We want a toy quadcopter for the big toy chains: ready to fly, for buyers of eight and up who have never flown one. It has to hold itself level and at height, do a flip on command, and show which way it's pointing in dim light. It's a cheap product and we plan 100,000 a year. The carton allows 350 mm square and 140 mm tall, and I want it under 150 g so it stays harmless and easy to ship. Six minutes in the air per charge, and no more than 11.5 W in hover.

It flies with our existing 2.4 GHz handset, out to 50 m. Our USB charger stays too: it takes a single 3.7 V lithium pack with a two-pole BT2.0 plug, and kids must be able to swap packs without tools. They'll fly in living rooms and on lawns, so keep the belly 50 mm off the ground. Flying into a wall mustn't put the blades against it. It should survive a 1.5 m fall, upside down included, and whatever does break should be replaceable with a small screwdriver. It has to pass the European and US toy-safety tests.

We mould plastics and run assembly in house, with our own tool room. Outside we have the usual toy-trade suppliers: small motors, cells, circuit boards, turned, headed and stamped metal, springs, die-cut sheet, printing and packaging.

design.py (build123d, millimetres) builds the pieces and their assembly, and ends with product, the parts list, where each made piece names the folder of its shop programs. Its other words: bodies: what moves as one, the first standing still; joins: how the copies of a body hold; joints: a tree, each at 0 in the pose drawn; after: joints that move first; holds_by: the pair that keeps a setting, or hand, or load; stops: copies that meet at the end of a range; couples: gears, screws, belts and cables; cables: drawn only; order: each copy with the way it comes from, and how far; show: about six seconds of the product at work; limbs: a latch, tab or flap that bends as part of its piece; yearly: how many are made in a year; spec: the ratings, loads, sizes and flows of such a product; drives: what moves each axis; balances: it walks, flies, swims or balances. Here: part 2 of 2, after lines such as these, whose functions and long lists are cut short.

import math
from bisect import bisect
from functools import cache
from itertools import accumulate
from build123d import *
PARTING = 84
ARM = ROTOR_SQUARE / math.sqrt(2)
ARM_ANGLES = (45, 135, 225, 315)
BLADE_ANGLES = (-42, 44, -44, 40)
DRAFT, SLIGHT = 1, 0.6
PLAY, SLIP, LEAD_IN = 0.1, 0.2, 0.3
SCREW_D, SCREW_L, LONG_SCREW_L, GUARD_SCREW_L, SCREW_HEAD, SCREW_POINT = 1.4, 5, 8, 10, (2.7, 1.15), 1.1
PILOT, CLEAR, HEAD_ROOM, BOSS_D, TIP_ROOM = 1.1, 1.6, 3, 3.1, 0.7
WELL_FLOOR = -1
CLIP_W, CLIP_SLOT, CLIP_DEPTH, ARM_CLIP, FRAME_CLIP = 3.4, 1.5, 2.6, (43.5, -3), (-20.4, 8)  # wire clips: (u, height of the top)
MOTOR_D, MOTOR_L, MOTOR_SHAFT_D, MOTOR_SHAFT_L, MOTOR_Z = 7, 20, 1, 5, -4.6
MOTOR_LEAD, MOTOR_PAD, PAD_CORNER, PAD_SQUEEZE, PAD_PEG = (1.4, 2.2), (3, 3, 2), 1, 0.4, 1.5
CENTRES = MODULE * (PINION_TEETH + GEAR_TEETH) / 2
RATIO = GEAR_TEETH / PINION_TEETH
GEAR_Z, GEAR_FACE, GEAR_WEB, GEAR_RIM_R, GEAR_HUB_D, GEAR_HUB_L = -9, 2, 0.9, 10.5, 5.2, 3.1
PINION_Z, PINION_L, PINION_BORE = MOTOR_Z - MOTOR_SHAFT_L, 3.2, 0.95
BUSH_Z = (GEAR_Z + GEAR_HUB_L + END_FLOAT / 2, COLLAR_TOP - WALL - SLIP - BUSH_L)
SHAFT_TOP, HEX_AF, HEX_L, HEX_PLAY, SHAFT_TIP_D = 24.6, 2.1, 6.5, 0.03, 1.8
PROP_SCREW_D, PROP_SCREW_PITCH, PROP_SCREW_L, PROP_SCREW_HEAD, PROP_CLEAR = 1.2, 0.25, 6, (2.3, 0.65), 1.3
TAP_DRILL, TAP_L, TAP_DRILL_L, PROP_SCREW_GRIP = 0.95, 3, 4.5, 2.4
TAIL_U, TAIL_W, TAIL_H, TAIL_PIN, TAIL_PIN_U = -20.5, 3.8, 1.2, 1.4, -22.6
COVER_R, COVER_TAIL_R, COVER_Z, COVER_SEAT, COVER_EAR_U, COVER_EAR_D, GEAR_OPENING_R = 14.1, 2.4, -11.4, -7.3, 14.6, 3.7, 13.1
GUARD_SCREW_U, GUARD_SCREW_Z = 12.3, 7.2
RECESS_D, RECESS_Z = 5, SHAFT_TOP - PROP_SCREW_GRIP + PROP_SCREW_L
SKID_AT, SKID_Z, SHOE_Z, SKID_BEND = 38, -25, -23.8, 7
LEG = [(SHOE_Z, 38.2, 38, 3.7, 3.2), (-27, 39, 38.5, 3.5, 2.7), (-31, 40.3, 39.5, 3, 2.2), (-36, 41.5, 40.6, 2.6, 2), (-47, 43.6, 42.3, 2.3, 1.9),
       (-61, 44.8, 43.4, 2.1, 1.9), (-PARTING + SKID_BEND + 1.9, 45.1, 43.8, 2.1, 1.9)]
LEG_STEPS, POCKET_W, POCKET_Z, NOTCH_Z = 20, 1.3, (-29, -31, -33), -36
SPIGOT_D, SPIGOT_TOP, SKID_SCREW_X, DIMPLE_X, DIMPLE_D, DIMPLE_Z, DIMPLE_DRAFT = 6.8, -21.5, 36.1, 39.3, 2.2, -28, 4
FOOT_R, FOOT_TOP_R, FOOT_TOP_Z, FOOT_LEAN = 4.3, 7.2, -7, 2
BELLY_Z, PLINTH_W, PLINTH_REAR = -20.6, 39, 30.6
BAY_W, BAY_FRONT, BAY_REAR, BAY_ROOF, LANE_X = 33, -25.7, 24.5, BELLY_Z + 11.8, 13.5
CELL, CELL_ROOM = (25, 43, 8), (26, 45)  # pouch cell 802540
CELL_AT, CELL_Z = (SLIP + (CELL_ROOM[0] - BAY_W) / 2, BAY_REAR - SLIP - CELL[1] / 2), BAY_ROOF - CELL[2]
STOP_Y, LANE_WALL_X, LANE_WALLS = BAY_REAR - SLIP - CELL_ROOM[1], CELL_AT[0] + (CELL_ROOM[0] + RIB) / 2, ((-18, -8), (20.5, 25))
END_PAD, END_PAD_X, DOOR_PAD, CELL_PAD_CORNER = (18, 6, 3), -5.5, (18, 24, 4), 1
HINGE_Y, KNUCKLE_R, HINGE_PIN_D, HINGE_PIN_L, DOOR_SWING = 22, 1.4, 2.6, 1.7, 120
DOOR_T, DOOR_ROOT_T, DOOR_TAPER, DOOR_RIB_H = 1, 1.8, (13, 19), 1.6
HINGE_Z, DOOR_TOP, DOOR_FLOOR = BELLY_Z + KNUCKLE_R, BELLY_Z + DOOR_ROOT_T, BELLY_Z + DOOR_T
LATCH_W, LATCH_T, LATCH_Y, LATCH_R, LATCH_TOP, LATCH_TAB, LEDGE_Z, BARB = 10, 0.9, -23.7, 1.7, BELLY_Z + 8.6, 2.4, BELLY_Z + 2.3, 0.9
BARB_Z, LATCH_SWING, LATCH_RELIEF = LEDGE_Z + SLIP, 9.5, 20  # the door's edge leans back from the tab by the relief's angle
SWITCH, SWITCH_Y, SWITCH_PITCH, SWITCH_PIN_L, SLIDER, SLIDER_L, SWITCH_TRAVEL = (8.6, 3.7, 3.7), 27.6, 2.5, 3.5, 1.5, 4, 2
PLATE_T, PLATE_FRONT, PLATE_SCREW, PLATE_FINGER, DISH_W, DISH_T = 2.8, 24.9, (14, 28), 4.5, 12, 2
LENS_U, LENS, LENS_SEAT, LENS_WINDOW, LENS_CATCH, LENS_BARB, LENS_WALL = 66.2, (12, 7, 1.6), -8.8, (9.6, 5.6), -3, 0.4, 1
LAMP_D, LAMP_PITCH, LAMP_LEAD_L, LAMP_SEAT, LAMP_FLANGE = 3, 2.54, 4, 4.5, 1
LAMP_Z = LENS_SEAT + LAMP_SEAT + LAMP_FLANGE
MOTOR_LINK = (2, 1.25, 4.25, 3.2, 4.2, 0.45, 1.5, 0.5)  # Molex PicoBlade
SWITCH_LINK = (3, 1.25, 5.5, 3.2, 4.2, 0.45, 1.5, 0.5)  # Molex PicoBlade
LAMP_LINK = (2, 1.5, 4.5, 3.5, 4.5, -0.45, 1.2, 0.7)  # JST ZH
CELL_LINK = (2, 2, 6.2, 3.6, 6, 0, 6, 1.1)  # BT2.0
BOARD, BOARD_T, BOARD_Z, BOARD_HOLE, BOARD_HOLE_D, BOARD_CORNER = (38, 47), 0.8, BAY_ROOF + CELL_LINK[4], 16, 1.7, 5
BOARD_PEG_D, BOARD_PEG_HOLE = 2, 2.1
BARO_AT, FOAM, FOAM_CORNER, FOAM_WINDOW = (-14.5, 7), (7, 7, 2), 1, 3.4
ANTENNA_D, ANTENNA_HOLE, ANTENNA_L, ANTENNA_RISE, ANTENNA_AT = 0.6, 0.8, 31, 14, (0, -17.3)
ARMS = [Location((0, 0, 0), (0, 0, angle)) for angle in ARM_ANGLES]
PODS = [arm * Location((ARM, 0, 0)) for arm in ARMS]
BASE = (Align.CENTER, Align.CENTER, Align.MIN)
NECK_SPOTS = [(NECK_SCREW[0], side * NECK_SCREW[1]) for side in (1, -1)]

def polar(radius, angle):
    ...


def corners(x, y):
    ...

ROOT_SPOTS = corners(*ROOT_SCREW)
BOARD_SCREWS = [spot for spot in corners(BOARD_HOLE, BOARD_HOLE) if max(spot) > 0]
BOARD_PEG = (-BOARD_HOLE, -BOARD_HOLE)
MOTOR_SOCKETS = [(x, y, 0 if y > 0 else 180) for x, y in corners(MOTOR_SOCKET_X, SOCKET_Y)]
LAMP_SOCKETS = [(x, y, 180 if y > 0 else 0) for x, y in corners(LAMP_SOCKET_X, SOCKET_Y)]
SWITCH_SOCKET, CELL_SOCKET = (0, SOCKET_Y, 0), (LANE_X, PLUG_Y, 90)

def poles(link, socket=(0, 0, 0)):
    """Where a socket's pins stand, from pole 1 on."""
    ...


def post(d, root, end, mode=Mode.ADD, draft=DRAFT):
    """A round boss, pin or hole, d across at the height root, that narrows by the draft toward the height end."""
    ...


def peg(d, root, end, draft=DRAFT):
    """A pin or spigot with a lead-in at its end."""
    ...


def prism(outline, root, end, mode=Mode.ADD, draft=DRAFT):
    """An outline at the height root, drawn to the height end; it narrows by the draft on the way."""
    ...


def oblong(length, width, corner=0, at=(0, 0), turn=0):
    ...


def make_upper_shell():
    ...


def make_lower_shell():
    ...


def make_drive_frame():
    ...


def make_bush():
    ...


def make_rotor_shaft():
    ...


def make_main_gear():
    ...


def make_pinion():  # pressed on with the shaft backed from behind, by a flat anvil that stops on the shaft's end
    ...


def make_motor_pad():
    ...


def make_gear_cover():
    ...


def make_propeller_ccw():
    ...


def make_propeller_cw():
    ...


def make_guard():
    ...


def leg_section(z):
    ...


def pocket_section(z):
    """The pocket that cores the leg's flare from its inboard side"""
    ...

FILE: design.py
def make_skid():
    knee, _, y, _, _ = LEG[-1]
    bend = Axis((0, y - SKID_BEND, knee), (-1, 0, 0))
    with BuildPart() as skid:
        with Locations((SKID_AT, SKID_AT)):  # the shoe that closes the shell's foot; it stands just clear, so that the screw clamps the spigot
            post(2 * FOOT_R, SKID_Z, SHOE_Z, draft=-5)
        fillet(skid.edges().sort_by(Axis.Z)[0], 0.7)
        loft([leg_section(SHOE_Z + (knee - SHOE_Z) * k / LEG_STEPS) for k in range(LEG_STEPS + 1)])
        revolve(leg_section(knee), bend, 90)
        extrude(leg_section(knee).rotate(bend, 90), y - SKID_BEND, (0, -1, 0))
        loft([pocket_section(z) for z in POCKET_Z], mode=Mode.SUBTRACT)
        # a spigot, cored by a dimple; its screw is driven from below, along a notch in the leg's flare
        with BuildSketch(Plane.XY.offset(SKID_Z)):
            with BuildLine():
                r, inboard = HEAD_ROOM / 2, SKID_SCREW_X - FOOT_R
                end = ThreePointArc((SKID_SCREW_X, SKID_AT - r), (SKID_SCREW_X + r, SKID_AT), (SKID_SCREW_X, SKID_AT + r))
                Polyline(end @ 1, (inboard, SKID_AT + r + SLIP), (inboard, SKID_AT - r - SLIP), end @ 0)
            make_face()
        extrude(amount=NOTCH_Z - SKID_Z, mode=Mode.SUBTRACT)
        with Locations((SKID_AT, SKID_AT)):
            peg(SPIGOT_D, SHOE_Z, SPIGOT_TOP)
        with Locations((DIMPLE_X, SKID_AT)):
            post(DIMPLE_D, SPIGOT_TOP, DIMPLE_Z, Mode.SUBTRACT, DIMPLE_DRAFT)
        with Locations((SKID_SCREW_X, SKID_AT)):
            post(CLEAR, SKID_Z, SPIGOT_TOP, Mode.SUBTRACT, 0)
        mirror(about=Plane.XZ)
    return skid.part


# Door, switch plate and lenses

def make_battery_door():
    width, front, inner = BAY_W - 0.5, BAY_FRONT + 0.3, LATCH_R - LATCH_T
    bend, leg, thin = LATCH_TOP - LATCH_R, LATCH_Y - LATCH_R, DOOR_FLOOR
    with BuildPart() as door:
        with BuildSketch(Plane.YZ):  # it thickens toward the hinge, where it bears on its stop
            Polygon((front, BELLY_Z), (HINGE_Y, BELLY_Z), (HINGE_Y, DOOR_TOP), (DOOR_TAPER[1], DOOR_TOP), (DOOR_TAPER[0], thin), (front, thin), align=None)
        extrude(amount=width / 2, both=True)
        fillet(door.edges().filter_by(Axis.Z).group_by(Axis.Y)[0], 1)
        prism(oblong(LATCH_W + 2.4, 2 * (LATCH_Y + inner - front), at=(0, front)), thin, BELLY_Z, Mode.SUBTRACT, -LATCH_RELIEF)
        with GridLocations(width - DOOR_T, 0, 2, 1):  # ribs along the edges, clear of the cell
            prism(oblong(DOOR_T, HINGE_Y - STOP_Y - 1, at=(0, (HINGE_Y + STOP_Y + 1) / 2)), thin, thin + DOOR_RIB_H, draft=0)
        with Locations((0, HINGE_Y, HINGE_Z)):
            Cylinder(KNUCKLE_R, width, rotation=(0, 90, 0))
            Cylinder(HINGE_PIN_D / 2, width + 2 * HINGE_PIN_L, rotation=(0, 90, 0))
        with BuildSketch(Plane.YZ):  # a hairpin spring with the barb and the thumb tab on its free leg; its legs meet before it yields
            with BuildLine():
                lean, tab = 0.12, BELLY_Z - LATCH_TAB
                Polyline((LATCH_Y + LATCH_R - lean, bend), (LATCH_Y + LATCH_R, thin), (LATCH_Y + inner, thin), (LATCH_Y + inner - lean, bend))
                ThreePointArc((LATCH_Y + inner - lean, bend), (LATCH_Y, LATCH_TOP - LATCH_T - lean), (LATCH_Y - inner + lean, bend))
                Polyline((LATCH_Y - inner + lean, bend), (LATCH_Y - inner, tab), (leg + lean / 2, tab), (leg, BARB_Z), (leg - BARB, BARB_Z),
                         (leg - BARB, BARB_Z + 0.4), (leg + PLAY, BARB_Z + 2.1), (leg + lean, bend))
                ThreePointArc((leg + lean, bend), (LATCH_Y, LATCH_TOP - lean), (LATCH_Y + LATCH_R - lean, bend))
            make_face()
        extrude(amount=LATCH_W / 2, both=True)
    return door.part


def make_door_pad():  # it presses the cell to the roof, gives way as the cell swells, and springs the door open
    with BuildPart() as pad:
        with BuildSketch():
            RectangleRounded(*DOOR_PAD[:2], CELL_PAD_CORNER)
        extrude(amount=DOOR_PAD[2])
    return pad.part


def make_end_pad():  # it cushions the cell's lead end
    with BuildPart() as pad:
        with BuildSketch():
            RectangleRounded(*END_PAD[:2], CELL_PAD_CORNER)
        extrude(amount=END_PAD[2])
    return pad.part


def make_switch_plate():
    with BuildPart() as plate:
        with BuildSketch(Plane.XY.offset(BELLY_Z - PLATE_T)) as plan:
            with Locations((0, PLINTH_REAR)):
                Rectangle(PLINTH_W, PLINTH_REAR - PLATE_FRONT + PLATE_FINGER, align=(Align.CENTER, Align.MAX))
            with Locations((0, PLATE_FRONT)):
                Rectangle(BAY_W, PLATE_FINGER, align=(Align.CENTER, Align.MAX), mode=Mode.SUBTRACT)
            fillet(plan.vertices().group_by(Axis.Y)[-1], 3)
            fillet(plan.vertices().group_by(Axis.Y)[0], 0.6)
            with Locations((0, SWITCH_Y)):
                Rectangle(SLIDER + SWITCH_TRAVEL + 1, SLIDER + 0.6, mode=Mode.SUBTRACT)
            with Locations((0, PLATE_SCREW[1])), GridLocations(2 * PLATE_SCREW[0], 0, 2, 1):
                Circle(CLEAR / 2, mode=Mode.SUBTRACT)
        extrude(amount=PLATE_T)
        with Locations(Location((0, HINGE_Y, HINGE_Z), (DOOR_SWING, 0, 0))):  # the bevel on which the open door lies
            Box(BAY_W, 2 * PLATE_T + 2 * KNUCKLE_R, 2 * KNUCKLE_R, align=(Align.CENTER, Align.MAX, Align.CENTER), mode=Mode.SUBTRACT)
        prism(oblong(DISH_W, PLINTH_W, at=(0, SWITCH_Y)), BELLY_Z - DISH_T, BELLY_Z - PLATE_T, Mode.SUBTRACT, -45)  # room for a fingertip
    return plate.part


def make_lens():
    catch, tab = LENS_CATCH - LENS_SEAT + SLIP, LENS_WINDOW[0] / 2 - PLAY
    with BuildPart() as lens:
        prism(oblong(*LENS[:2], 3), 0, -LENS[2], draft=3 * DRAFT)
        fillet(lens.edges().group_by(Axis.Z)[0], 1)
        post(LAMP_D + 2 * LENS_WALL + 3 * PLAY, 0, LAMP_SEAT, draft=SLIGHT)
        post(LAMP_D + PLAY, 0, LAMP_SEAT, Mode.SUBTRACT, -SLIGHT)
        with BuildSketch(Plane.XZ):
            Polygon((tab - LENS_WALL - PLAY, 0), (tab, 0), (tab, catch), (tab + PLAY + LENS_BARB, catch), (tab + PLAY + LENS_BARB, catch + 0.3),
                    (tab - PLAY, catch + 1.4), (tab - LENS_WALL, catch + 1.4), align=None)
            mirror(about=Plane.YZ)
        extrude(amount=1.2, both=True)
    return lens.part


# Electrics

def make_flight_board():
    with BuildPart() as board:
        with BuildSketch():
            RectangleRounded(*BOARD, BOARD_CORNER)
            with Locations(*BOARD_SCREWS):
                Circle(BOARD_HOLE_D / 2, mode=Mode.SUBTRACT)
            with Locations(BOARD_PEG):
                Circle(BOARD_PEG_HOLE / 2, mode=Mode.SUBTRACT)
            with Locations(ANTENNA_AT):
                Circle(ANTENNA_HOLE / 2, mode=Mode.SUBTRACT)
            for link, sockets in ((MOTOR_LINK, MOTOR_SOCKETS), (LAMP_LINK, LAMP_SOCKETS), (SWITCH_LINK, [SWITCH_SOCKET]), (CELL_LINK, [CELL_SOCKET])):
                with Locations(*(pin for socket in sockets for pin in poles(link, socket))):
                    Circle(link[-1] / 2, mode=Mode.SUBTRACT)
        extrude(amount=BOARD_T)
    return board.part


def make_barometer_foam():
    with BuildPart() as foam:
        with BuildSketch():
            RectangleRounded(*FOAM[:2], FOAM_CORNER)
        extrude(amount=FOAM[2])
    return foam.part


def make_barometer_collar():
    with BuildPart() as collar:
        with BuildSketch():
            RectangleRounded(*FOAM[:2], FOAM_CORNER)
            RectangleRounded(FOAM_WINDOW, FOAM_WINDOW, FOAM_CORNER / 2, mode=Mode.SUBTRACT)
        extrude(amount=FOAM[2])
    return collar.part


def make_antenna():
    with BuildPart() as wire:
        with BuildLine(Plane.YZ):
            FilletPolyline((0, -0.5), (0, ANTENNA_RISE), (ANTENNA_L - ANTENNA_RISE + BOARD_T, ANTENNA_RISE), radius=3)
        with BuildSketch(Plane.XY.offset(-0.5)):
            Circle(ANTENNA_D / 2)
        sweep()
    return wire.part


def make_motor_can():
    with BuildPart() as can:
        post(MOTOR_D, 0, MOTOR_L, draft=0)
        chamfer(can.edges().filter_by(GeomType.CIRCLE), 0.3)
        post(2.6, 0, -0.6, draft=0)
        post(MOTOR_SHAFT_D + 0.04, -1, MOTOR_L - 2, Mode.SUBTRACT, 0)
    return can.part


def make_motor_rotor():
    with BuildPart() as rotor:
        post(MOTOR_SHAFT_D, -MOTOR_SHAFT_L, MOTOR_L - 2.1, draft=0)
    return rotor.part


def make_cell():
    with BuildPart() as cell:
        Box(*CELL, align=BASE)
        fillet(cell.edges().filter_by(Axis.Y), 2)
    return cell.part


def plug_nose(link, grow=0):
    """The keyed outline of a plug, with two corners cut off."""
    length, depth, _, offset = link[2:6]
    with BuildSketch(mode=Mode.PRIVATE) as nose:
        with Locations((0, offset)):
            Rectangle(length - 0.8 + grow, depth - 0.8 + grow)
        chamfer(nose.vertices().group_by(Axis.Y)[-1 if offset >= 0 else 0], 0.6)
    return nose.sketch


def make_socket(link):
    length, depth, height, offset, _, hole = link[2:]
    with BuildPart() as socket:
        prism(oblong(length, depth, at=(0, offset)), 0, height, draft=0)
        prism(plug_nose(link, -0.04), height, height / 3, Mode.SUBTRACT, 0)
        prism(oblong(length - SLIP, depth - SLIP, at=(0, offset)), height, height - 2 * LEAD_IN, Mode.SUBTRACT, 35)
        with Locations(*poles(link)):
            post(hole - PLAY, 0, -BOARD_T - 1, draft=0)
    return socket.part


def make_plug(link):
    length, depth, height, offset, grip, _ = link[2:]
    with BuildPart() as plug:
        prism(plug_nose(link), height, height / 3 + PLAY, draft=0)
        prism(oblong(length, depth, at=(0, offset)), height, height + grip, draft=0)
    return plug.part


def make_switch_body():
    with BuildPart() as body:
        Box(*SWITCH, align=BASE)
        Box(SLIDER + SWITCH_TRAVEL, SLIDER + PLAY, 1.5, align=BASE, mode=Mode.SUBTRACT)
        with Locations((0, 0, SWITCH[2])), GridLocations(SWITCH_PITCH, 0, 3, 1):
            Box(0.6, 0.4, SWITCH_PIN_L, align=BASE)
    return body.part


def make_switch_slider():
    with BuildPart() as slider:
        prism(oblong(SLIDER, SLIDER), 1.45, -SLIDER_L, draft=0)
    return slider.part


def make_lamp():
    with BuildPart() as lamp:
        post(LAMP_D, 0, 5.2, draft=0)
        fillet(lamp.edges().sort_by(Axis.Z)[-1], LAMP_D / 2 - PLAY)
        post(LAMP_D + 0.8, 0, LAMP_FLANGE, draft=0)
        with GridLocations(LAMP_PITCH, 0, 2, 1):
            Box(0.5, 0.5, LAMP_LEAD_L, align=(Align.CENTER, Align.CENTER, Align.MAX))
    return lamp.part


def make_screw(d, length, head_d, head_h, point):
    with BuildPart() as screw:
        post(head_d, 0, head_h, draft=0)
        fillet(screw.edges().sort_by(Axis.Z)[-1], 0.4 * head_h)
        post(d, 0, point - length, draft=0)
        with Locations((0, 0, -length)):
            Cone(d / 2 - min(point, 0.4 * d), d / 2, point, align=BASE)
        with Locations((0, 0, head_h)), PolarLocations(0, 2, 0, 180):
            Box(0.55 * head_d, 0.35, head_h, mode=Mode.SUBTRACT)
    return screw.part


# Places in the product
BODY = Location((0, 0, PARTING))
FLIP = Location((0, 0, 0), (180, 0, 0))
AT_ARMS = [BODY * arm for arm in ARMS]
AT_PODS = [BODY * pod for pod in PODS]
AT_MOTORS = [pod * Pos(-CENTRES, 0, 0) for pod in AT_PODS]
AT_ROTORS = [pod * Rot(0, 0, blade - arm) for pod, blade, arm in zip(AT_PODS, BLADE_ANGLES, ARM_ANGLES)]
AT_LENSES = [arm * Pos(LENS_U, 0, LENS_SEAT) for arm in AT_ARMS]
AT_LAMPS = [arm * Pos(LENS_U, 0, LAMP_Z) * FLIP * Rot(0, 0, 90) for arm in AT_ARMS]
AT_WELLS = [BODY * Pos(x, y) for x, y in ROOT_SPOTS] + [arm * Pos(u, v) for arm in AT_ARMS for u, v in NECK_SPOTS]
AT_BOARD = BODY * Pos(0, 0, BOARD_Z)
AT_SWITCH = BODY * Pos(0, SWITCH_Y, BELLY_Z)
AT_MOTOR_LINKS, AT_LAMP_LINKS, (AT_SWITCH_LINK,) = ([AT_BOARD * Location((x, y, BOARD_T), (0, 0, turn)) for x, y, turn in sockets]
                                                    for sockets in (MOTOR_SOCKETS, LAMP_SOCKETS, [SWITCH_SOCKET]))
AT_CELL_LINK = AT_BOARD * Location(CELL_SOCKET[:2], CELL_SOCKET[2]) * FLIP

if __name__ == "__main__":
    frame, bush, shaft, gear, pinion, cover = (make() for make in (make_drive_frame, make_bush, make_rotor_shaft, make_main_gear, make_pinion, make_gear_cover))
    can, rotor, pad, guard, skid, lens, lamp = (make() for make in (make_motor_can, make_motor_rotor, make_motor_pad, make_guard, make_skid, make_lens, make_lamp))
    clockwise, anticlockwise = make_propeller_cw(), make_propeller_ccw()
    screw, long_screw, guard_screw = (make_screw(SCREW_D, length, *SCREW_HEAD, SCREW_POINT) for length in (SCREW_L, LONG_SCREW_L, GUARD_SCREW_L))
    motor_socket, motor_plug, lamp_socket, lamp_plug = (make(link) for link in (MOTOR_LINK, LAMP_LINK) for make in (make_socket, make_plug))
    prop_screw = make_screw(PROP_SCREW_D, PROP_SCREW_L, *PROP_SCREW_HEAD, 0.15)
    assembly = Compound(children=[
        BODY * make_lower_shell(),  # Lower shell-1
        BODY * make_upper_shell(),  # Upper shell-1
        *[pod * frame for pod in AT_PODS],  # Drive frame
        *[pod * Pos(0, 0, z) * bush for z in BUSH_Z for pod in AT_PODS],  # Bush
        *[place * Pos(0, 0, MOTOR_Z) * can for place in AT_MOTORS],  # Motor can
        *[place * Pos(0, 0, MOTOR_Z) * rotor for place in AT_MOTORS],  # Motor rotor
        *[place * Pos(0, 0, MOTOR_Z + MOTOR_L) * pad for place in AT_MOTORS],  # Motor pad
        *[place * Pos(0, 0, PINION_Z) * pinion for place in AT_MOTORS],  # Pinion
        *[place * shaft for place in AT_ROTORS],  # Rotor shaft
        *[pod * Pos(0, 0, GEAR_Z) * gear for pod in AT_PODS],  # Main gear
        *[place * clockwise for place in AT_ROTORS[0::2]],  # Clockwise propeller
        *[place * anticlockwise for place in AT_ROTORS[1::2]],  # Anticlockwise propeller
        *[place * Pos(0, 0, RECESS_Z) * prop_screw for place in AT_ROTORS],  # Propeller screw
        *[pod * cover for pod in AT_PODS],  # Gear cover
        *[pod * Pos(u, 0, COVER_Z) * FLIP * long_screw for pod in AT_PODS for u in (COVER_EAR_U, TAIL_U)],  # Cover screw
        *[pod * guard for pod in AT_PODS],  # Guard
        *[pod * Pos(GUARD_SCREW_U, 0, GUARD_SCREW_Z) * guard_screw for pod in AT_PODS],  # Guard screw
        *[BODY * Rot(0, 0, turn) * skid for turn in (0, 180)],  # Skid
        *[BODY * Pos(x, y, SKID_Z) * FLIP * long_screw for x, y in corners(SKID_SCREW_X, SKID_AT)],  # Skid screw
        *[place * Pos(0, 0, WELL_FLOOR) * FLIP * screw for place in AT_WELLS],  # Shell screw
        *[place * lens for place in AT_LENSES[:2]],  # Red lens
        *[place * lens for place in AT_LENSES[2:]],  # Green lens
        *[place * lamp for place in AT_LAMPS[:2]],  # Red lamp
        *[place * lamp for place in AT_LAMPS[2:]],  # Green lamp
        AT_BOARD * make_flight_board(),  # Flight board-1
        *[AT_BOARD * Pos(x, y, BOARD_T) * screw for x, y in BOARD_SCREWS],  # Board screw
        *[place * motor_socket for place in AT_MOTOR_LINKS],  # Motor socket
        *[place * motor_plug for place in AT_MOTOR_LINKS],  # Motor plug
        *[place * lamp_socket for place in AT_LAMP_LINKS],  # Lamp socket
        *[place * lamp_plug for place in AT_LAMP_LINKS],  # Lamp plug
        AT_SWITCH_LINK * make_socket(SWITCH_LINK),  # Switch socket-1
        AT_SWITCH_LINK * make_plug(SWITCH_LINK),  # Switch plug-1
        AT_BOARD * Pos(*BARO_AT, BOARD_T) * make_barometer_collar(),  # Barometer collar-1
        AT_BOARD * Pos(*BARO_AT, BOARD_T + FOAM[2]) * make_barometer_foam(),  # Barometer foam-1
        AT_BOARD * Pos(*ANTENNA_AT) * make_antenna(),  # Antenna-1
        BODY * Pos(*CELL_AT, CELL_Z) * make_cell(),  # Cell-1
        AT_CELL_LINK * make_plug(CELL_LINK),  # Cell plug-1
        AT_CELL_LINK * make_socket(CELL_LINK),  # Cell socket-1
        BODY * Location((END_PAD_X, STOP_Y, CELL_Z + CELL[2] / 2), (-90, 0, 0)) * make_end_pad(),  # End pad-1
        BODY * Pos(CELL_AT[0], 0, DOOR_FLOOR) * make_door_pad(),  # Door pad-1
        BODY * make_battery_door(),  # Battery door-1
        AT_SWITCH * make_switch_body(),  # Switch body-1
        AT_SWITCH * Pos(-SWITCH_TRAVEL / 2, 0, 0) * make_switch_slider(),  # Switch slider-1
        BODY * make_switch_plate(),  # Switch plate-1
        *[BODY * Pos(x, y, BELLY_Z - PLATE_T) * FLIP * long_screw for x, y in corners(*PLATE_SCREW)[:2]],  # Plate screw
    ])


def each(name, count=4, first=1):
    return [f"{name}-{k}" for k in range(first, first + count)]


def spot(place, *point):
    return list((place * Pos(*point)).position)


def lead(d, colour, *stops):
    """A wire through (point, direction) pairs, with heights from the parting."""
    return {"d": d, "finish": f"{colour} plastic", "through": [["frame", [x, y, z + PARTING], list(way)] for (x, y, z), way in stops]}


def arm_leads(k):
    """The motor's pair and the lamp's pair, from their plugs down through the arm's clip; the motor's pair goes on through the frame's clip."""
    sx, sy = (round(math.copysign(1, c)) for c in polar(1, ARM_ANGLES[k]))
    at = lambda u, v, z: (sx * (u - v) / math.sqrt(2), sy * (u + v) / math.sqrt(2), z)
    out, motor_u, cap, tip = at(1, 0, 0), ARM - CENTRES, MOTOR_Z + MOTOR_L, LAMP_Z + LAMP_LEAD_L
    gap_u, (lead_u, lead_v), clip_u, clip_z = motor_u - (MOTOR_D + MOTOR_WIRE + PLAY) / 2, MOTOR_LEAD, ARM_CLIP[0], ARM_CLIP[1] - CLIP_DEPTH
    arch, bend, high = (motor_u + lead_u - gap_u) / 2, 3.2 * MOTOR_WIRE, FRAME_CLIP[1] - CLIP_DEPTH + MOTOR_WIRE
    leads = []
    outer_first = lambda link, socket: sorted(poles(link, socket), key=lambda pin: -abs(pin[0]))
    for pin, side, colour in zip(outer_first(MOTOR_LINK, MOTOR_SOCKETS[k]), (-1, 1), MOTOR_COLOURS[k % 2]):
        v, slant = side * (CLIP_SLOT - MOTOR_WIRE) / 2, at(2 * arch, side * (lead_v - MOTOR_WIRE / 2), 0)
        leads.append(lead(MOTOR_WIRE, colour, ((*pin, PLUG_TOP), UP), ((pin[0] + sx * 4, pin[1] + sy * 0.4 * side, PLUG_TOP + 4), (sx, 0, 0)),
                          (at(clip_u, v, clip_z + 1.3), out), (at(LENS_U - 2, v, high), out), (at(gap_u - bend, v, high), out), (at(gap_u, v, high + bend), UP),
                          (at(gap_u, v, cap + 0.3), UP), (at(gap_u + arch, (v + side * lead_v) / 2 + side * 0.2, cap + 0.3 + arch), slant),
                          (at(motor_u + lead_u, side * lead_v, cap), DOWN)))
    anode = poles(LAMP_LINK, LAMP_SOCKETS[k])[1]
    for pin, side in zip(outer_first(LAMP_LINK, LAMP_SOCKETS[k]), (-1, 1)):
        v = side * LAMP_PITCH / 2
        leads.append(lead(LAMP_WIRE, "red" if pin == anode else "black", ((*pin, PLUG_TOP), UP), ((pin[0] + sx * 3, pin[1] + sy * (1.3 + 0.4 * side), PLUG_TOP + 2.5), (sx, 0, 0)),
                          (at(clip_u, side * LAMP_WIRE / 2, clip_z + 0.5), out), (at(LENS_U - 2.4, v, tip + 2.4), out), (at(LENS_U, v, tip), DOWN)))
    return leads


def supply_leads():
    """The cell's own leads, 40 long, run along the lane: with the cell laid aside, its plug stands free in the bay. Then the switch's pair."""
    front, bend, grip = CELL_AT[1] - CELL[1] / 2, 3.2 * CELL_WIRE, BOARD_Z - CELL_LINK[4] - CELL_LINK[6]
    leads = []
    for (x, y), side, colour in zip(poles(CELL_LINK, CELL_SOCKET), (1, -1), ("red", "black")):
        z, low = CELL_Z + CELL[2] / 2 + side * CELL_WIRE * 0.7, grip - bend
        leads.append(lead(CELL_WIRE, colour, ((x - 2 * bend, front, z), FORE), ((x - bend, front - bend, z), (1, 0, 0)), ((x, front, z), AFT),
                          ((x - side * 0.7, y - bend, low), AFT), ((x, y, grip), UP)))
    for pin, (x, y) in zip((0, SWITCH_PITCH), poles(SWITCH_LINK, SWITCH_SOCKET)[1:]):
        tip, arch = BELLY_Z + SWITCH[2] + SWITCH_PIN_L, (SWITCH_Y - y) / 2
        leads.append(lead(LAMP_WIRE, "yellow", ((pin, SWITCH_Y, tip), UP), ((x, SWITCH_Y, PLUG_TOP), UP), ((x, y + arch, PLUG_TOP + arch), FORE), ((x, y, PLUG_TOP), DOWN)))
    return leads


def step(copies, way=None, travel=20):
    copies = [copies] if isinstance(copies, str) else copies
    return {"put": copies, "from": list(way), "travel": travel} if way else {"put": copies}


UP, DOWN, FORE, AFT = (0, 0, 1), (0, 0, -1), (0, -1, 0), (0, 1, 0)
MOTOR_WIRE, LAMP_WIRE, CELL_WIRE = 0.75, 0.6, 1.2  # 28, 30 and 22 AWG over their insulation
MOTOR_COLOURS = (("red", "blue"), ("white", "black"))  # (plus, minus) of a clockwise and of an anticlockwise motor, seen from the shaft's end
PLUG_TOP = BOARD_Z + BOARD_T + MOTOR_LINK[4] + MOTOR_LINK[6]
FOUR = range(1, 5)
PROPELLERS = ["Clockwise propeller-1", "Anticlockwise propeller-1", "Clockwise propeller-2", "Anticlockwise propeller-2"]

LENSES, LAMPS = each("Red lens", 2) + each("Green lens", 2), each("Red lamp", 2) + each("Green lamp", 2)
MOTOR = "coreless DC motor 720 (7 x 20 mm), 3.7 V, 50000 rpm without load, 3.5 mN m and 5 A at stall, in clockwise and anticlockwise pairs"
SLIDE_SWITCH = "slide switch SS12D00G4, 0.5 A 50 V, with its own detent"
SCREWS = {"Shell screw": SCREW_L, "Board screw": SCREW_L, "Cover screw": LONG_SCREW_L, "Skid screw": LONG_SCREW_L, "Plate screw": LONG_SCREW_L,
          "Guard screw": GUARD_SCREW_L}
# Each connector: the socket's name, the plug's name, copies, grams of each
LINKS = {"Motor": ("PicoBlade header 53047-0210, two poles, keyed, 2 A", "PicoBlade plug 51021-0200, two poles, keyed, 2 A", 4, 0.05),
         "Lamp": ("JST ZH header B2B-ZR, two poles, keyed, 1 A", "JST ZH plug ZHR-2, two poles, keyed, 1 A", 4, 0.05),
         "Switch": ("PicoBlade header 53047-0310, three poles, keyed, 1 A", "PicoBlade plug 51021-0300, three poles, keyed, 1 A", 1, 0.07),
         "Cell": ("battery socket BT2.0 for boards, two poles, keyed, 9 A", "battery plug BT2.0, two poles, keyed, 9 A", 1, 0.3)}
DOOR_OPEN = {"aside": {copy: [0, 0, -45] for copy in ("Battery door-1", "Door pad-1")}}  # the door hangs open on its pins while the cell goes in

product = {
    "name": "Toy quadcopter",
    "yearly": 100000,
    "pieces": {
        "Lower shell": {"folder": "lower_shell", "material": "ABS", "finish": "#1a1a1c gloss plastic"},
        "Upper shell": {"folder": "upper_shell", "material": "ABS", "finish": "#1a1a1c gloss plastic"},
        "Drive frame": {"folder": "drive_frame", "material": "acetal (POM)", "finish": "black plastic"},
        "Pinion": {"folder": "pinion", "material": "acetal (POM)", "finish": "white plastic"},
        "Motor pad": {"folder": "motor_pad", "material": "rubber EPDM", "finish": "black rubber"},
        "Main gear": {"folder": "main_gear", "material": "acetal (POM)", "finish": "white plastic"},
        "Rotor shaft": {"folder": "rotor_shaft", "material": "stainless steel 430", "finish": "stainless steel",
                        "threads": [{"male": False, "d": PROP_SCREW_D, "pitch": PROP_SCREW_PITCH, "from": [0, 0, SHAFT_TOP], "to": [0, 0, SHAFT_TOP - TAP_L]}]},
        "Clockwise propeller": {"folder": "propeller_cw", "material": "PP", "finish": "#262626 plastic"},
        "Anticlockwise propeller": {"folder": "propeller_ccw", "material": "PP", "finish": "#262626 plastic"},
        "Gear cover": {"folder": "gear_cover", "material": "PP", "finish": "black plastic"},
        "Guard": {"folder": "guard", "material": "PP", "finish": "#262626 plastic"},
        "Skid": {"folder": "skid", "material": "PP", "finish": "#1a1a1c plastic"},
        "Red lens": {"folder": "lens", "material": "PC", "finish": "clear red plastic"},
        "Green lens": {"folder": "lens", "material": "PC", "finish": "clear green plastic"},
        "Battery door": {"folder": "battery_door", "material": "ABS", "finish": "#1a1a1c plastic"},
        "Switch plate": {"folder": "switch_plate", "material": "ABS", "finish": "#1a1a1c plastic"},
        "Flight board": {"folder": "flight_board", "material": "FR4", "finish": "green plastic"},
        "Barometer collar": {"folder": "barometer_collar", "material": "foam", "finish": "black foam"},
        "Barometer foam": {"folder": "barometer_foam", "material": "foam", "finish": "black foam"},
        "Door pad": {"folder": "door_pad", "material": "foam", "finish": "black foam"},
        "End pad": {"folder": "end_pad", "material": "foam", "finish": "black foam"},
        "Bush": {"bought": "sintered bronze bush 2.5 x 5 x 2, sized and oil-impregnated", "material": "sintered bronze", "finish": "bronze", "grams": 0.19},
        "Motor can": {"bought": MOTOR, "material": "steel", "finish": "blackened steel", "grams": 3.2},
        "Motor rotor": {"bought": MOTOR, "material": "steel", "finish": "steel", "grams": 0.14},
        "Cell": {"bought": "lithium polymer cell 802540, 3.7 V 500 mAh 30C, with a protection board that reads its own thermistor", "finish": "aluminium", "grams": 13},
        **{f"{name} {half}": {"bought": bought, "material": "PA6", "finish": "white plastic", "grams": grams}
           for name, (*names, _, grams) in LINKS.items() for half, bought in zip(("socket", "plug"), names)},
        "Switch body": {"bought": SLIDE_SWITCH, "material": "steel", "finish": "nickel", "grams": 0.25},
        "Switch slider": {"bought": SLIDE_SWITCH, "material": "PA6", "finish": "black plastic", "grams": 0.02},
        "Red lamp": {"bought": "LED 3", "finish": "clear red plastic"},
        "Green lamp": {"bought": "LED 3", "finish": "clear green plastic"},
        "Antenna": {"bought": "quarter-wave wire antenna, 2.4 GHz, 31 mm", "material": "copper", "finish": "tin", "grams": 0.08},
        "Propeller screw": {"bought": "pan head micro screw M1.2x6, JCIS 10-70, with a nylon locking patch", "material": "steel", "finish": "blackened steel", "grams": 0.06,
                            "threads": [{"male": True, "d": PROP_SCREW_D, "pitch": PROP_SCREW_PITCH, "from": [0, 0, 0], "to": [0, 0, -PROP_SCREW_L]}]},
        **{name: {"bought": f"TAPPING {SCREW_D}x{length}", "finish": "blackened steel"} for name, length in SCREWS.items()},
    },
    "bodies": {
        "frame": ["Lower shell-1"],
        **{f"rotor {k}": [f"Rotor shaft-{k}", f"Main gear-{k}", PROPELLERS[k - 1], f"Propeller screw-{k}"] for k in FOUR},
        **{f"armature {k}": [f"Motor rotor-{k}", f"Pinion-{k}"] for k in FOUR},
        "door": ["Battery door-1", "Door pad-1"],
        "slider": ["Switch slider-1"],
    },
    "joins": [
        *[[f"Bush-{k + level}", f"Drive frame-{k}", "press"] for k in FOUR for level in (0, 4)],
        *[[f"Motor can-{k}", f"Drive frame-{k}", "press"] for k in FOUR],
        *[[f"Motor pad-{k}", f"Motor can-{k}", "glue"] for k in FOUR],
        *[[f"Pinion-{k}", f"Motor rotor-{k}", "press"] for k in FOUR],
        *[[f"Main gear-{k}", f"Rotor shaft-{k}", "press"] for k in FOUR],
        *[[lens, "Lower shell-1", "snap"] for lens in LENSES],
        *[[lamp, lens, "glue"] for lamp, lens in zip(LAMPS, LENSES)],
        *[[socket, "Flight board-1", "solder"] for name, link in LINKS.items() for socket in each(f"{name} socket", link[2])],
        # Plugs are held by their sprung contacts, and parted by hand
        *[[f"{name} plug-{k + 1}", f"{name} socket-{k + 1}", "press"] for name, link in LINKS.items() for k in range(link[2])],
        ["Door pad-1", "Battery door-1", "glue"],
        ["End pad-1", "Lower shell-1", "glue"],
        ["Barometer collar-1", "Flight board-1", "glue"],
        ["Barometer foam-1", "Barometer collar-1", "glue"],
        ["Antenna-1", "Flight board-1", "solder"],
    ],
    "joints": [
        *[{"name": f"rotor {k}", "type": "hinge", "on": "frame", "moves": f"rotor {k}", "at": spot(AT_PODS[k - 1], 0, 0, 0), "axis": UP} for k in FOUR],
        *[{"name": f"motor {k}", "type": "hinge", "on": "frame", "moves": f"armature {k}", "at": spot(AT_MOTORS[k - 1], 0, 0, 0), "axis": UP} for k in FOUR],
        {"name": "door", "type": "hinge", "on": "frame", "moves": "door", "at": spot(BODY, 0, HINGE_Y, HINGE_Z), "axis": [1, 0, 0], "range": [0, DOOR_SWING],
         "after": {"latch": LATCH_SWING}, "holds_by": ["Battery door-1", "Lower shell-1"]},
        {"name": "switch", "type": "slide", "on": "frame", "moves": "slider", "at": spot(AT_SWITCH, 0, 0, 0), "axis": [1, 0, 0], "range": [0, SWITCH_TRAVEL],
         "holds_by": ["Switch slider-1", "Switch body-1"]},
    ],
    "limbs": [{"name": "latch", "of": "Battery door-1", "at": spot(BODY, 0, LATCH_Y, LATCH_TOP - LATCH_T / 2), "axis": [1, 0, 0], "range": [0, LATCH_SWING],
               "box": [[-LATCH_W / 2 - 0.5, BAY_FRONT - 1, BELLY_Z - LATCH_TAB - 1], [LATCH_W / 2 + 0.5, LATCH_Y, LATCH_TOP + 1]]}],
    "stops": [
        {"joint": "door", "at": 0, "between": ["Battery door-1", "Lower shell-1"]},
        {"joint": "door", "at": DOOR_SWING, "between": ["Battery door-1", "Switch plate-1"]},
        *[{"joint": "switch", "at": end, "between": ["Switch slider-1", "Switch body-1"]} for end in (0, SWITCH_TRAVEL)],
    ],
    "couples": [{"follows": f"motor {k}", "drive": f"rotor {k}", "ratio": -RATIO, "between": [f"Pinion-{k}", f"Main gear-{k}"]} for k in FOUR],
    # A rotor hovers at 3,600 rpm on 4 mN m, lifting 0.29 N; at 4,800 rpm it takes 7.1 mN m and lifts 0.5 N. With 0.83 ohm in each motor's branch
    # and 0.08 ohm in cell, plug, fuse and cut-off, full thrust is 1.58 times the weight on a full cell, 1.41 at half charge and 1.33 at 3.7 V.
    # The peak is what the board's current limit allows: 2 A x 0.7 mN m per A x 6.78 x 0.86.
    "drives": [{"joint": f"rotor {k}", "by": [f"Motor can-{k}", f"Motor rotor-{k}"], "rated": 0.005, "peak": 0.008, "speed": 28800, "brake": False} for k in FOUR],
    "balances": True,
    # Cell rail: 3.7 V from the 15 A cell by 22 AWG leads and the 9 A plug to socket J1 and the 8 A fuse F1, which opens only on a short circuit.
    # Motor rail: 3.7 V behind the fuse and the cut-off Q5, a P-channel MOSFET of 10 milliohms; 3 A in hover at 70 % duty, 6.5 A at full throttle,
    # 8 A for 0.3 s with all four rotors held. A resistor holds Q5 off; the controller turns it on through the small transistor Q6, and opens it
    # at rest or when a shunt shows current in a motor that is switched off.
    # Logic rail: 2.8 V, 60 mA, from the regulator U5, for controller U1, gyroscope and accelerometer U2, barometer U3 and radio U4, all on the board.
    # The slide switch (yellow pair, socket SW1) cuts the logic; resistors then hold Q5 and all four motors' gates off.
    # Motors 1 to 4: 1.05 A each in hover, 1.6 A at full throttle; low-side MOSFETs Q1 to Q4 with flyback diodes, sockets M1 to M4, a 28 AWG pair along each arm.
    # Each MOSFET returns through its own shunt, R15 to R18, which the controller reads. It holds each motor's mean current to 2 A, and stops
    # all four until the throttle is closed when one stays at that limit for 0.3 s: a held motor warms by under 2 K.
    # The motors stand shaft down, so the clockwise ones (red lead on pole 2) drive the clockwise rotors 1 and 3, and the anticlockwise ones
    # (white lead on pole 1) rotors 2 and 4. Plus is on pole 2 of M1 and M3 and on pole 1 of M2 and M4, so the socket sets a motor's direction.
    # Lamps 1 to 4: 4 to 8 mA each from the controller's pins through 100 ohms, sockets D5 to D8, a 30 AWG pair along each arm.
    # Motors, lamps, switch and cell each have a keyed plug of their own size. There are no brakes, encoders or fans.
    "cables": [*(wire for k in range(4) for wire in arm_leads(k)), *supply_leads()],
    "order": [
        step("Lower shell-1"),
        step(LENSES, DOWN),
        step(LAMPS, UP),
        {"put": ["End pad-1"], "path": [[0, 2, 0], [0, 0, -20]]},
        {"group": "door", "steps": [step("Battery door-1"), step("Door pad-1", UP, 8)]},
        step("@door", DOWN),
        step(["Switch body-1", "Switch slider-1"], DOWN),
        step("Switch plate-1", DOWN),
        step(each("Plate screw", 2), DOWN),
        *[entry for k in FOUR for entry in (
            {"group": f"motor {k}", "steps": [step([f"Motor can-{k}", f"Motor rotor-{k}"]), step(f"Pinion-{k}", DOWN, 8), step(f"Motor pad-{k}", UP, 8)]},
            {"group": f"drive {k}", "steps": [step(f"Drive frame-{k}"), step(f"Bush-{k}", DOWN, 8), step(f"Bush-{k + 4}", UP, 8), step(f"@motor {k}", UP, 30)]},
            step(f"@drive {k}", UP))],
        {"group": "board", "steps": [step("Flight board-1"), step([*each("Motor socket"), *each("Lamp socket"), "Switch socket-1"], UP, 8),
                                     step("Cell socket-1", DOWN, 8), step("Antenna-1", UP, 8), step("Barometer collar-1", UP, 8), step("Barometer foam-1", UP, 8)]},
        step("@board", UP),
        step(each("Board screw", len(BOARD_SCREWS)), UP),
        step([*each("Motor plug"), *each("Lamp plug"), "Switch plug-1"], UP, 6),
        step("Upper shell-1", UP, 30),
        step(each("Shell screw", len(AT_WELLS)), DOWN, 25),
        *[entry for k in FOUR for entry in (
            {"group": f"spindle {k}", "steps": [step(f"Rotor shaft-{k}"), step(f"Main gear-{k}", UP, 45)]},
            step(f"@spindle {k}", DOWN, 48))],
        step(each("Gear cover"), DOWN),
        step(each("Cover screw", 8), DOWN),
        step(each("Guard"), UP, 35),
        step(each("Guard screw"), UP),
        step(PROPELLERS, UP),
        step(each("Propeller screw"), UP),
        step(each("Skid", 2), DOWN),
        step(each("Skid screw"), DOWN),
        {**step("Cell plug-1", DOWN), **DOOR_OPEN},
        {**step("Cell-1", DOWN), **DOOR_OPEN},  # by hand it goes in rear end first, over the door's knuckle
    ],
    "show": [
        {"move": {"switch": SWITCH_TRAVEL}, "seconds": 0.5},
        {"light": True, "seconds": 0.5},
        {"move": {f"rotor {k}": (-1) ** k * 360 for k in FOUR}, "seconds": 1.5},
        {"move": {f"rotor {k}": (-1) ** k * 2520 for k in FOUR}, "seconds": 3.5, "steady": True},
    ],
    "spec": {"size": [310, 310, 121], "grams": 105, "volts": 3.7, "watts": 11.5, "run_hours": 0.1},
}
